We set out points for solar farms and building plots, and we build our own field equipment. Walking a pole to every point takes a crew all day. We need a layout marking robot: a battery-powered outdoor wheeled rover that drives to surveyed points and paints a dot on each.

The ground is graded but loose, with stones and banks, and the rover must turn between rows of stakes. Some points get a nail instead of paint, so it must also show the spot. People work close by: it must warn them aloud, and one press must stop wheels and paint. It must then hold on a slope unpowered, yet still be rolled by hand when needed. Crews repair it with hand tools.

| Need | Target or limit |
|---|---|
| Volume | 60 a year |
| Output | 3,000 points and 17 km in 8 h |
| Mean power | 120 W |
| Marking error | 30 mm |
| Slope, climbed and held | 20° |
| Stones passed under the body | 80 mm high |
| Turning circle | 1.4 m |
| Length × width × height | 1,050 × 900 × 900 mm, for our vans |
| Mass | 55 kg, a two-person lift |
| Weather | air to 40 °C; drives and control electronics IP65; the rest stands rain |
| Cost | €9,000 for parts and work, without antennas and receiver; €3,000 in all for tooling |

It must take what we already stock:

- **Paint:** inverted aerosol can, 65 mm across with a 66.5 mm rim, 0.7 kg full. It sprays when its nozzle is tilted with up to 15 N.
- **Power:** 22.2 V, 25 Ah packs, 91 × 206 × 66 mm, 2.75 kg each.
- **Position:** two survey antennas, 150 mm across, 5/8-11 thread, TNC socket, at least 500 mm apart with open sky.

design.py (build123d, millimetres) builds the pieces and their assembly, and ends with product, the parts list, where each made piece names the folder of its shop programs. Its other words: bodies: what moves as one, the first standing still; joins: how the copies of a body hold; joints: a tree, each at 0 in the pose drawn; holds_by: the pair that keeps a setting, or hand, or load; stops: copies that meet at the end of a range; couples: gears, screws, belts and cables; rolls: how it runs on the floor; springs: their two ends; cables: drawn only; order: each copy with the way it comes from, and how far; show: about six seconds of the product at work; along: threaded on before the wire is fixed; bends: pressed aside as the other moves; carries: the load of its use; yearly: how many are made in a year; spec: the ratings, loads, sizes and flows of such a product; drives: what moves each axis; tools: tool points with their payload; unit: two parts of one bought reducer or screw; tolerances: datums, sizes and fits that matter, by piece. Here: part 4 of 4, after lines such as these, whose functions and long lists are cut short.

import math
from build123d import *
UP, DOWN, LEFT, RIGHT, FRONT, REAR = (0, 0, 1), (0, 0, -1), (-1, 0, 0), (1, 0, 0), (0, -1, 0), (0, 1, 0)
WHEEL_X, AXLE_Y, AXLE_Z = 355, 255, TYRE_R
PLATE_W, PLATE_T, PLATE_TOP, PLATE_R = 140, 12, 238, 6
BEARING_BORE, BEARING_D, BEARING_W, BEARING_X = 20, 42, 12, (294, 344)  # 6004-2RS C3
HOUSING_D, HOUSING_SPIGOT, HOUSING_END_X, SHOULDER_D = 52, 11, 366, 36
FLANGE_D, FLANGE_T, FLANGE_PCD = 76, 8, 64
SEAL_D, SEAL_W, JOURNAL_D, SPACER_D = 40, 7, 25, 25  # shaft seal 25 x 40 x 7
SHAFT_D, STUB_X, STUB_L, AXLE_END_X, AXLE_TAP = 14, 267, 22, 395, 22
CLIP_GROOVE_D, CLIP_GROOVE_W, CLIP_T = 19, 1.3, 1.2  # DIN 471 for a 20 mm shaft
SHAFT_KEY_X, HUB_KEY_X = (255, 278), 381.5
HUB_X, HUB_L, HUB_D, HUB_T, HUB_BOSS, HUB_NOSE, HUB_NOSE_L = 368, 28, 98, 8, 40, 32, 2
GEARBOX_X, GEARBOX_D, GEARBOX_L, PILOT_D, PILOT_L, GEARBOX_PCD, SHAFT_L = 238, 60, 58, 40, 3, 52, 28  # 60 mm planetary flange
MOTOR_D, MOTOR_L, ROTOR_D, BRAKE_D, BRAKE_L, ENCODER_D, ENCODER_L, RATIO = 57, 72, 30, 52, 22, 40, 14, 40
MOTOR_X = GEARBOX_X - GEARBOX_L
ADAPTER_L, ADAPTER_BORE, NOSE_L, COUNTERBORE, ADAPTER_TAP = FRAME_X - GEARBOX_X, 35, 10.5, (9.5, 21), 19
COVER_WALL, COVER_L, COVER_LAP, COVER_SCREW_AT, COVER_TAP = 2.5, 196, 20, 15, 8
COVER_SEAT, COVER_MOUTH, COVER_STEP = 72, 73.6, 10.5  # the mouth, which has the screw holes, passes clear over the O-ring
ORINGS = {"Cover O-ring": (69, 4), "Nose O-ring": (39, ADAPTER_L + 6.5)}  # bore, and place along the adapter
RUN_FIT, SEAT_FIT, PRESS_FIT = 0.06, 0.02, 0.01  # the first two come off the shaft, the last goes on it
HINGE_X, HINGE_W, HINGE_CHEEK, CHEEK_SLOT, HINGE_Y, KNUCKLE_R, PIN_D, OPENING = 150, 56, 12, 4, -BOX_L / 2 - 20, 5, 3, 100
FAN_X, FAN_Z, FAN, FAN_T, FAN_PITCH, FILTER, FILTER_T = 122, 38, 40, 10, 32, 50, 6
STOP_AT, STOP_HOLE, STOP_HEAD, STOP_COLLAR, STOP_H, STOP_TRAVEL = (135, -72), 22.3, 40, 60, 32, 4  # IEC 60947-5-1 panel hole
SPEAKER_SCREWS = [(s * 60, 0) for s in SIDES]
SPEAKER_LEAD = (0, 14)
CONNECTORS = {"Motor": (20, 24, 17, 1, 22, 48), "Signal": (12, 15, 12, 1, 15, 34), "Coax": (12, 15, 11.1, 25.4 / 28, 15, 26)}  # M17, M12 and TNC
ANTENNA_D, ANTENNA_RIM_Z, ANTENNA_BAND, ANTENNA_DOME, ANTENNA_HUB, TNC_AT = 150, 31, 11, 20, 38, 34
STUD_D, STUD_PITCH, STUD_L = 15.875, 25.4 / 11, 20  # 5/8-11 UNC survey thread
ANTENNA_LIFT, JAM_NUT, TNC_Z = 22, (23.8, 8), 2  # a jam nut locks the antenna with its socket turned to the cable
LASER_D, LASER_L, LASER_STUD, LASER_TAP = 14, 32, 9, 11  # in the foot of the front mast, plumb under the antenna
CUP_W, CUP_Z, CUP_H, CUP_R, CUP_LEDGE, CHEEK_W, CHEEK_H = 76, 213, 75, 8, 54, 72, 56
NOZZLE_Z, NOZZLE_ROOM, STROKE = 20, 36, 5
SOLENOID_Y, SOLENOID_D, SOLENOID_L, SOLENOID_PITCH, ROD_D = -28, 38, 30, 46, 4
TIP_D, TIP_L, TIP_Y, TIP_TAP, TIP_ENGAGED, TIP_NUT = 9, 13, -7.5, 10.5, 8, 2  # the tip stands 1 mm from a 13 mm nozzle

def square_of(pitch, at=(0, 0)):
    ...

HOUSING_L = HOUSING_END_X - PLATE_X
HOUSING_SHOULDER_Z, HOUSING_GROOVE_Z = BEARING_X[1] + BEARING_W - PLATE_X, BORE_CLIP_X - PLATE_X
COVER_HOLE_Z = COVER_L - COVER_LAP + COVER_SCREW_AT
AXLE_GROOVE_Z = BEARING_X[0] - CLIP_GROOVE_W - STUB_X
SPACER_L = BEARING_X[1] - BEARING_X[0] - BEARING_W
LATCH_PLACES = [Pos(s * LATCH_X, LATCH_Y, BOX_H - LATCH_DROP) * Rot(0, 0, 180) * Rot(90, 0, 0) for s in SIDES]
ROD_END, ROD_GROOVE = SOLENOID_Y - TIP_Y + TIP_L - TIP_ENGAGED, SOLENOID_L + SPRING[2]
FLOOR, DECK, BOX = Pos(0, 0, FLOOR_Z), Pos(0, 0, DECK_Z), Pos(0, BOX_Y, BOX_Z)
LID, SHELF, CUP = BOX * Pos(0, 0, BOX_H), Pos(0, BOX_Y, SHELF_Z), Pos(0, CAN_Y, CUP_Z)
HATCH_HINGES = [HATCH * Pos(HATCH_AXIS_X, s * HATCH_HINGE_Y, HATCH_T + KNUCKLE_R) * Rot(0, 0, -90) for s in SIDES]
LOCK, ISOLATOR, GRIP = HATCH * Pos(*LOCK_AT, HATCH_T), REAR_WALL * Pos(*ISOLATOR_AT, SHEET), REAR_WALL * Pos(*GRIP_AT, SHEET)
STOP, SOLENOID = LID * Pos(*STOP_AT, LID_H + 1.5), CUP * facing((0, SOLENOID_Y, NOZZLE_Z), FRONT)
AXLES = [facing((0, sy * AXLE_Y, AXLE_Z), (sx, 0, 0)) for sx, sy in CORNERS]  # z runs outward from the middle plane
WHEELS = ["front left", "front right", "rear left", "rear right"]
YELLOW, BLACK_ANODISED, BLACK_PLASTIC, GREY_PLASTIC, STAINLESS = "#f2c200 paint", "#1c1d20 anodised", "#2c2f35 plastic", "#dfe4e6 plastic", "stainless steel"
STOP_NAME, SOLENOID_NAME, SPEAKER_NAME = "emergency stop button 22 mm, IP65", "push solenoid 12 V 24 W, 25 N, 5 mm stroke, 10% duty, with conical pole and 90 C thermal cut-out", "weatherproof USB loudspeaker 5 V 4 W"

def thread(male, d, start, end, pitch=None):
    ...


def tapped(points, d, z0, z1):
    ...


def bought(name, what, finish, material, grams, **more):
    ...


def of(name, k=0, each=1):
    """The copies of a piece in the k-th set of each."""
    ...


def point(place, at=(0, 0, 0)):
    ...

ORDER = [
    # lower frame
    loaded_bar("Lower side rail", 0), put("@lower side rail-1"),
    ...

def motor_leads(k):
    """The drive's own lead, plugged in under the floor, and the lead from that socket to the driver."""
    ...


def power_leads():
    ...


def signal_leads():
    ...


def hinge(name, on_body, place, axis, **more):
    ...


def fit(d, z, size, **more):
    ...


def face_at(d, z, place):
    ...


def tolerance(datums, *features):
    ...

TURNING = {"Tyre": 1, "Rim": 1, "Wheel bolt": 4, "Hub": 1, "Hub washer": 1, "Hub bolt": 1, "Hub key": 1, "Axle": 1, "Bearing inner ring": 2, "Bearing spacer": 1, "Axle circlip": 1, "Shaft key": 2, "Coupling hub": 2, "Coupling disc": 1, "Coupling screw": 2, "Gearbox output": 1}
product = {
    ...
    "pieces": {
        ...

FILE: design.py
        **bought("Lead clip", "P-clip for a 4 mm cable", STAINLESS, "stainless steel 304", 3),
        **bought("Lead holder", "self-adhesive cable holder 20 x 20 with tie", "white plastic", "PA6", 1),
        **bought("Fan spacer", "spacer sleeve 3.2 x 6 x 12", "aluminium", "aluminium", 0.7),

        **bought("Slot plug", "sealing plug for slot 8", "black rubber", "rubber EPDM", 1),
        **bought("Screw collar", "knurled, flanged compression limiter 6.4 x 13 x 4", STAINLESS, "stainless steel 304", 4),
        **bought("Fan", "fan 24 V 1.5 W, 40 x 10", BLACK_PLASTIC, "PBT-GF30", 18),
        **bought("Inlet filter", "louvred membrane vent 40 mm, IP65", "#17181a paint", "aluminium", 28, threads=tapped(square_of(FAN_PITCH), 3, 0, FILTER_T - 0.5)),
        **bought("Outlet filter", "louvred membrane vent 40 mm, IP65", "#17181a paint", "aluminium", 28, threads=tapped(square_of(FAN_PITCH), 3, 0, FILTER_T - 0.5)),
        **bought("Stop collar", "legend collar 60 mm for a stop button", "#f4e32a plastic", "PC", 4),
        **bought("Stop button body", STOP_NAME, "#f4e32a plastic", "PA6", 14, threads=[thread(True, 22, (0, 0, 0), (0, 0, -18), 1.5)]),
        **bought("Stop button head", STOP_NAME, "#e0283c plastic", "PA6", 16),
        **bought("Stop contact block", "switch contact block, three normally closed, 24 V 6 A", BLACK_PLASTIC, "PA6", 35, threads=[thread(False, 22, (0, 0, 0), (0, 0, -16), 1.5)]),
        **bought("Loudspeaker", SPEAKER_NAME, "#33383f plastic", "ASA", 570, threads=[*tapped(SPEAKER_SCREWS, 4, 0, 8), thread(True, 12, (*SPEAKER_LEAD, 0), (*SPEAKER_LEAD, -8), 1.5)]),
        **bought("Speaker bezel", SPEAKER_NAME, "#9a9da2 paint", "aluminium", 15),
        **bought("Inertial unit", "inertial sensor unit 5 V 0.5 W, CAN", "#d9701e paint", "aluminium", 25),
        **bought("Antenna", "GNSS survey antenna 150 mm, 5/8-11 mount, TNC socket", "#eef2fa plastic", "ASA", 380, threads=[thread(False, STUD_D, (0, 0, 0), (0, 0, STUD_L + 2), STUD_PITCH), thread(True, CONNECTORS["Coax"][2], (-TNC_AT, 0, TNC_Z), (-TNC_AT, 0, TNC_Z + 10), CONNECTORS["Coax"][3])]),
        **bought("Laser", "green laser pointer module 5 V 1 W, class 2, IP67, with switching input and M8 stud", BLACK_ANODISED, "aluminium", 20, threads=[thread(True, 8, (0, 0, 0), (0, 0, LASER_STUD))]),
        **bought("Solenoid body", SOLENOID_NAME, "zinc steel", "steel", 200),
        **bought("Solenoid plunger", SOLENOID_NAME, "steel", "steel", 40, threads=[thread(True, ROD_D, (0, 0, ROD_END), (0, 0, ROD_END + TIP_ENGAGED + TIP_NUT + 1))]),
        **bought("Rod boot", "wiper boot for a 4 mm rod", "black rubber", "rubber NBR", 0.3),
    },
    "bodies": {
        "frame": ["Floor-1"],
        **{f"{wheel} wheel": [copy for name, each in TURNING.items() for copy in of(name, k, each)] for k, wheel in enumerate(WHEELS)},
        **{f"{wheel} rotor": of("Motor rotor", k) for k, wheel in enumerate(WHEELS)},
        "trigger": ["Solenoid plunger-1", "Trigger tip-1", "Tip nut-1", "Plunger clip-1"],
        "lid": ["Enclosure lid-1", "Lid seal-1", "Outlet filter-1", *of("Filter screw", 0, 4), "Vent hood-1", *of("Insert M4", 0, 2), *of("Hood screw", 0, 2), "Stop collar-1", "Stop button body-1", "Stop contact block-1", "Lead holder-1"],
        "stop button": ["Stop button head-1"],
        "left latch": ["Lid latch-1"],
        "right latch": ["Lid latch-2"],
        "hatch": ["Hatch-1", "Hatch gasket-1", *of("Hinge leaf", 0, 2), *of("Hatch screw", 0, 4), "Lock housing-1", "Lock nut-1"],
        "hatch lock": ["Lock knob-1", "Lock cam-1", "Cam screw-1"],
        "isolator": ["Isolator knob-1"],
    },
    "joins": [
        *[[f"Bearing inner ring-{n + 1}", f"Axle-{n // 2 + 1}", "press"] for n in range(8)],
        *[[f"Housing circlip-{n}", f"Bearing housing-{n}", "snap"] for n in range(1, 5)],
        *[[f"Coupling hub-{2 * k + n}", f"{shaft}-{k + 1}", "clamp"] for k in range(4) for n, shaft in ((1, "Gearbox output"), (2, "Axle"))],
        *[[f"Shaft seal-{n}", f"Bearing housing-{n}", "press"] for n in range(1, 5)],
        *[[f"Axle circlip-{n}", f"Axle-{n}", "snap"] for n in range(1, 5)],
        *[[f"Cover cap-{n}", f"Motor cover-{n}", "weld"] for n in range(1, 5)],  # TIG, all round
        ["Rear mast-1", "Mast foot-1", "weld"],  # TIG
        *[[f"Clinch nut-{n}", "Floor-1", "press"] for n in range(1, 9)],
        *[[f"Slot plug-{n + 1}", f"Corner post-{n // 2 + 1}", "press"] for n in range(8)],
        *[[f"Screw collar-{n}", owner, "press"] for n, owner in enumerate(("Can cup-1", "Can cup-1", "Mast sleeve-1", "Can clip-1"), 1)],
        *[[f"Standoff-{n}", "Electronics plate-1", "press"] for n in range(1, 7)],
        *[[f"Hinge pin-{n}", "Enclosure-1", "press"] for n in range(1, 5)],
        *[[f"Insert M3-{n}", "Can cup-1", "press"] for n in range(1, 5)],  # all the knurled inserts are melted in
        ["Insert M4-1", "Vent hood-1", "press"], ["Insert M4-2", "Vent hood-1", "press"], ["Insert M4-3", "Antenna arm-1", "press"],
        *[[f"Battery pad-{n + 1}", f"Battery tray-{n // 2 + 1}", "glue"] for n in range(4)],  # the foams are self-adhesive
        ["Lead holder-1", "Enclosure lid-1", "glue"], ["Lead holder-2", "Enclosure-1", "glue"],
        ["Hatch gasket-1", "Hatch-1", "glue"], ["Box gasket-1", "Deck-1", "glue"], ["Deck gasket-1", "Upper side rail-1", "glue"], ["Lid seal-1", "Enclosure lid-1", "glue"],
        *[[f"Battery strap-{n}", f"{name}-{n}", "tie"] for n in (1, 2) for name in ("Battery tray", "Battery")],  # pulled tight and closed by hook and loop
        ["Harness grommet-1", "Deck-1", "snap"], ["Plunger clip-1", "Solenoid plunger-1", "snap"], ["Rod boot-1", "Can cup-1", "press"],
    ],
    "joints": [
        *[hinge(f"{wheel} wheel", "frame", AXLES[k] * Pos(0, 0, WHEEL_X), RIGHT) for k, wheel in enumerate(WHEELS)],
        *[hinge(f"{wheel} rotor", "frame", AXLES[k] * Pos(0, 0, MOTOR_X), RIGHT) for k, wheel in enumerate(WHEELS)],
        {"name": "trigger", "type": "slide", "on": "frame", "moves": "trigger", "at": point(SOLENOID), "axis": list(REAR), "range": [0, STROKE]},
        *[hinge(f"{side} latch", "frame", BOX * LATCH_PLACES[k], LEFT, range=[0, OPENING], holds_by=[f"Lid latch-{k + 1}", "Enclosure lid-1"]) for k, side in enumerate(("left", "right"))],
        hinge("lid", "frame", LID * Pos(0, HINGE_Y), RIGHT, range=[0, OPENING], after={"left latch": OPENING, "right latch": OPENING}, holds_by="hand"),
        {"name": "stop button", "type": "slide", "on": "lid", "moves": "stop button", "at": point(STOP), "axis": list(DOWN), "range": [0, STOP_TRAVEL], "holds_by": ["Stop button head-1", "Stop button body-1"]},
        hinge("hatch", "frame", HATCH_HINGES[0], DOWN, range=[0, OPENING], after={"hatch lock": 90}, holds_by="hand"),
        hinge("hatch lock", "hatch", LOCK, FRONT, holds_by=["Lock cam-1", "Rear panel-1"]),  # stops inside the lock limit it to a quarter turn
        hinge("isolator", "frame", ISOLATOR, REAR, holds_by=["Isolator knob-1", "Isolator body-1"]),  # it has three detents: run, off and push
    ],
    "stops": [
        *[{"joint": "trigger", "at": at, "between": ["Solenoid plunger-1", "Solenoid body-1"]} for at in (0, STROKE)],
        *[{"joint": "stop button", "at": at, "between": ["Stop button head-1", "Stop button body-1"]} for at in (0, STOP_TRAVEL)],
        *[{"joint": "lid", "at": at, "between": ["Enclosure lid-1", "Enclosure-1"]} for at in (0, OPENING)],
        {"joint": "hatch", "at": OPENING, "between": ["Hinge leaf-1", "Hinge base-1"]},
    ],
    "couples": [{"follows": f"{wheel} rotor", "drive": f"{wheel} wheel", "ratio": RATIO, "between": [f"Motor rotor-{k + 1}", f"Gearbox output-{k + 1}"], "unit": True} for k, wheel in enumerate(WHEELS)],
    "drives": [
        *[{"joint": f"{wheel} wheel", "by": [f"Motor stator-{k + 1}", f"Motor rotor-{k + 1}"], "rated": 20, "peak": 35, "speed": 500, "brake": True} for k, wheel in enumerate(WHEELS)],
        # Of the trigger's 5 mm, 1 closes the gap, 1 moves the can in its cup and 3 tilt the nozzle; tip and nut set the gap.
        {"joint": "trigger", "by": ["Solenoid body-1", "Solenoid plunger-1"], "rated": 25, "peak": 30, "speed": 100},
    ],
    "tools": [{"on": "Can cup-1", "at": point(CUP, (0, 0, CUP_LEDGE)), "payload_kg": 0.7}],
    "rolls": {"along": list(FRONT), "wheels": [[f"{wheel} wheel", f"Tyre-{k + 1}"] for k, wheel in enumerate(WHEELS)]},  # it also turns, by driving the two sides at different speeds
    "springs": [{"copy": "Return spring-1", "from": ["frame", point(SOLENOID, (0, 0, SOLENOID_L))], "to": ["trigger", point(SOLENOID, (0, 0, ROD_GROOVE))]}],
    "bends": [[f"Lid latch-{n}", "Enclosure lid-1"] for n in (1, 2)],
    # Rails
    #   22 V battery, 60 A: two packs, each with its own protection and fuse -> an ideal diode each -> 60 A fuse -> isolator at run -> contactor -> two motor drivers (10 mm2, red and black)
    #     neither pack can charge the other; braking energy, 160 W down 20 degrees and 515 W in the hardest stop, goes to the chopper beside the drivers, which holds them under 26.5 V (27 A pulses, 4 mm2)
    #   22 V logic, 5 A: isolator at run -> 5 A fuse -> controller board -> converter, fan and trigger converter
    #   22 V safe, 2.5 A: controller board -> the stop button's first two contacts in series -> contactor coil, the drivers' enable inputs and four brakes
    #     the 18 V brakes lift from 16.2 V, below the packs' cut-off; the board pulses them at 18 V to lift and at 10 V, 7 W in all, to hold
    #   22 V push, 3 A: isolator at push -> 3 A fuse -> the stop button's third contact -> grip switch -> four brakes; all else is dead, and the rover rolls by hand while the switch is squeezed; the drives stop at 19.8 V, which leaves charge for this
    #   12 V trigger, 2 A pulses: converter on the controller board, which runs only while the safe rail is live -> solenoid, through the cut-out in its coil
    #   12 V logic, 5 A: converter -> computer (and by USB the loudspeaker) and receiver (and by its serial lead the radio)
    #   5 V, 0.5 A: regulator on the controller board -> microcontroller, CAN transceiver, inertial unit, laser
    # Loads and inputs
    #   each motor (11 A rated, 19 A peak), its brake and its encoder: one 8 mm hybrid cable, by a socket in the floor, to a channel of its side's driver
    #     its nine signal contacts: the three Hall lines, encoder A and B, 5 V and ground for both, and the brake's two leads
    #   drivers: CAN, enable and the brakes' switched supply from the controller board, one 5 mm cable each
    #   contactor coil, solenoid, fan: a low-side switch each on the controller board; the contactor's mirror contact is read back in the coil's cable
    #   stop button: a sheathed lead for each of the first two contacts, and the board watches each; either one drops the contactor, disables the drivers, sets the brakes and stops the paint
    #     the third contact has two cores more in one of these leads and in the board's supply lead from the fuse block; tracks on the board only join them
    #   grip switch: spring-return, normally open, IP65, on its own lead with an M12 plug; a two-core lead joins its socket to the fuse block
    #   antennas: a coaxial lead each to the receiver; radio and Wi-Fi: a whip on the unit; inertial unit: CAN and 5 V; laser: 5 V and a switching line; computer: CAN to the board, USB to the receiver
    # Inside the body and the box each cable is drawn to its socket, without its keyed plug or ring terminal
    "cables": [*[each for k in range(4) for each in motor_leads(k)], *power_leads(), *signal_leads()],
    "order": ORDER,
    "show": [
        {"move": {"roll": 700}, "seconds": 1.8},
        {"move": {"trigger": STROKE}, "seconds": 0.4},
        {"move": {"trigger": 0}, "seconds": 0.4},
        {"move": {"roll": 1400}, "seconds": 1.8},
        {"move": {"trigger": STROKE}, "seconds": 0.4},
        {"move": {"trigger": 0}, "seconds": 0.4},
    ],
    "carries": [{"on": ["Can cup-1"], "newtons": 21}],  # a full can, at three times its weight
    "tolerances": {
        "Bearing housing": tolerance(
            [[FLANGE_PCD / 2, 0, 0], [(HOUSING_D - RUN_FIT) / 2, 0, -HOUSING_SPIGOT / 2]],
            fit(BEARING_D, FLANGE_T, "H7", position=0.04, ra=1.6), fit(SEAL_D, HOUSING_L - SEAL_W / 2, "H8", ra=1.6), fit(HOUSING_D - RUN_FIT, -HOUSING_SPIGOT / 2, "js8"),
            face_at(SEAL_D, HOUSING_SHOULDER_Z, 0.03), face_at(BEARING_D + 1, HOUSING_GROOVE_Z, 0.03),
        ),
        "Axle": tolerance(
            [],
            *[fit(BEARING_BORE + PRESS_FIT, x + BEARING_W / 2 - STUB_X, "js6", ra=0.8) for x in BEARING_X], fit(JOURNAL_D, HOUSING_END_X - SEAL_W / 2 - STUB_X, "h8", ra=0.4),
            fit(SHAFT_D - SEAT_FIT, STUB_L / 2, "js7"), fit(BEARING_BORE - SEAT_FIT, HUB_KEY_X - STUB_X, "js7"),
            face_at(JOURNAL_D - 3, BEARING_X[1] + BEARING_W - STUB_X, 0.025), face_at(CLIP_GROOVE_D + 0.5, AXLE_GROOVE_Z, 0.025),
        ),
        "Bearing spacer": tolerance([[SPACER_D / 2 - 1, 0, 0]], face_at(SPACER_D - 2, SPACER_L, 0.03)),
        "Drive plate": tolerance([[HOUSING_D, 0, PLATE_T]], fit(HOUSING_D, PLATE_T / 2, "H7")),
        "Motor adapter": tolerance(
            [[-FLANGE_PCD / 2 - 3, 0, ADAPTER_L], [-(BEARING_D - RUN_FIT) / 2, 0, ADAPTER_L + 2]],
            fit(BEARING_D - RUN_FIT, ADAPTER_L + 2, "js8"), fit(PILOT_D, PILOT_L / 2, "H7", position=0.08), fit(COVER_SEAT - 0.1, COVER_STEP - 2, "h8"), fit(COVER_MOUTH - 0.1, COVER_SCREW_AT, "h8"),
            *[fit(bore, z, "h9", ra=1.6) for bore, z in ORINGS.values()],
        ),
        "Motor cover": tolerance([], fit(COVER_SEAT, COVER_L - COVER_LAP + 3, "H9", ra=1.6), fit(COVER_MOUTH, COVER_HOLE_Z, "H9")),
        "Hub": tolerance([], fit(BEARING_BORE, HUB_L / 2, "H7"), fit(HUB_BOSS - 0.1, HUB_L - 8, "h9")),
    },
    "spec": {
        "size": [911, 814, 795],
        "grams": 55000,
        "volts": 22.2,
        "watts": 120,  # 30 W at rest, 65 W for 3,000 stops and 17 km of loose soil a shift, and the rest for slopes and turns
        "run_hours": 8,
        "ip": 65,
        "use": "vehicle, outdoor",
    },
}
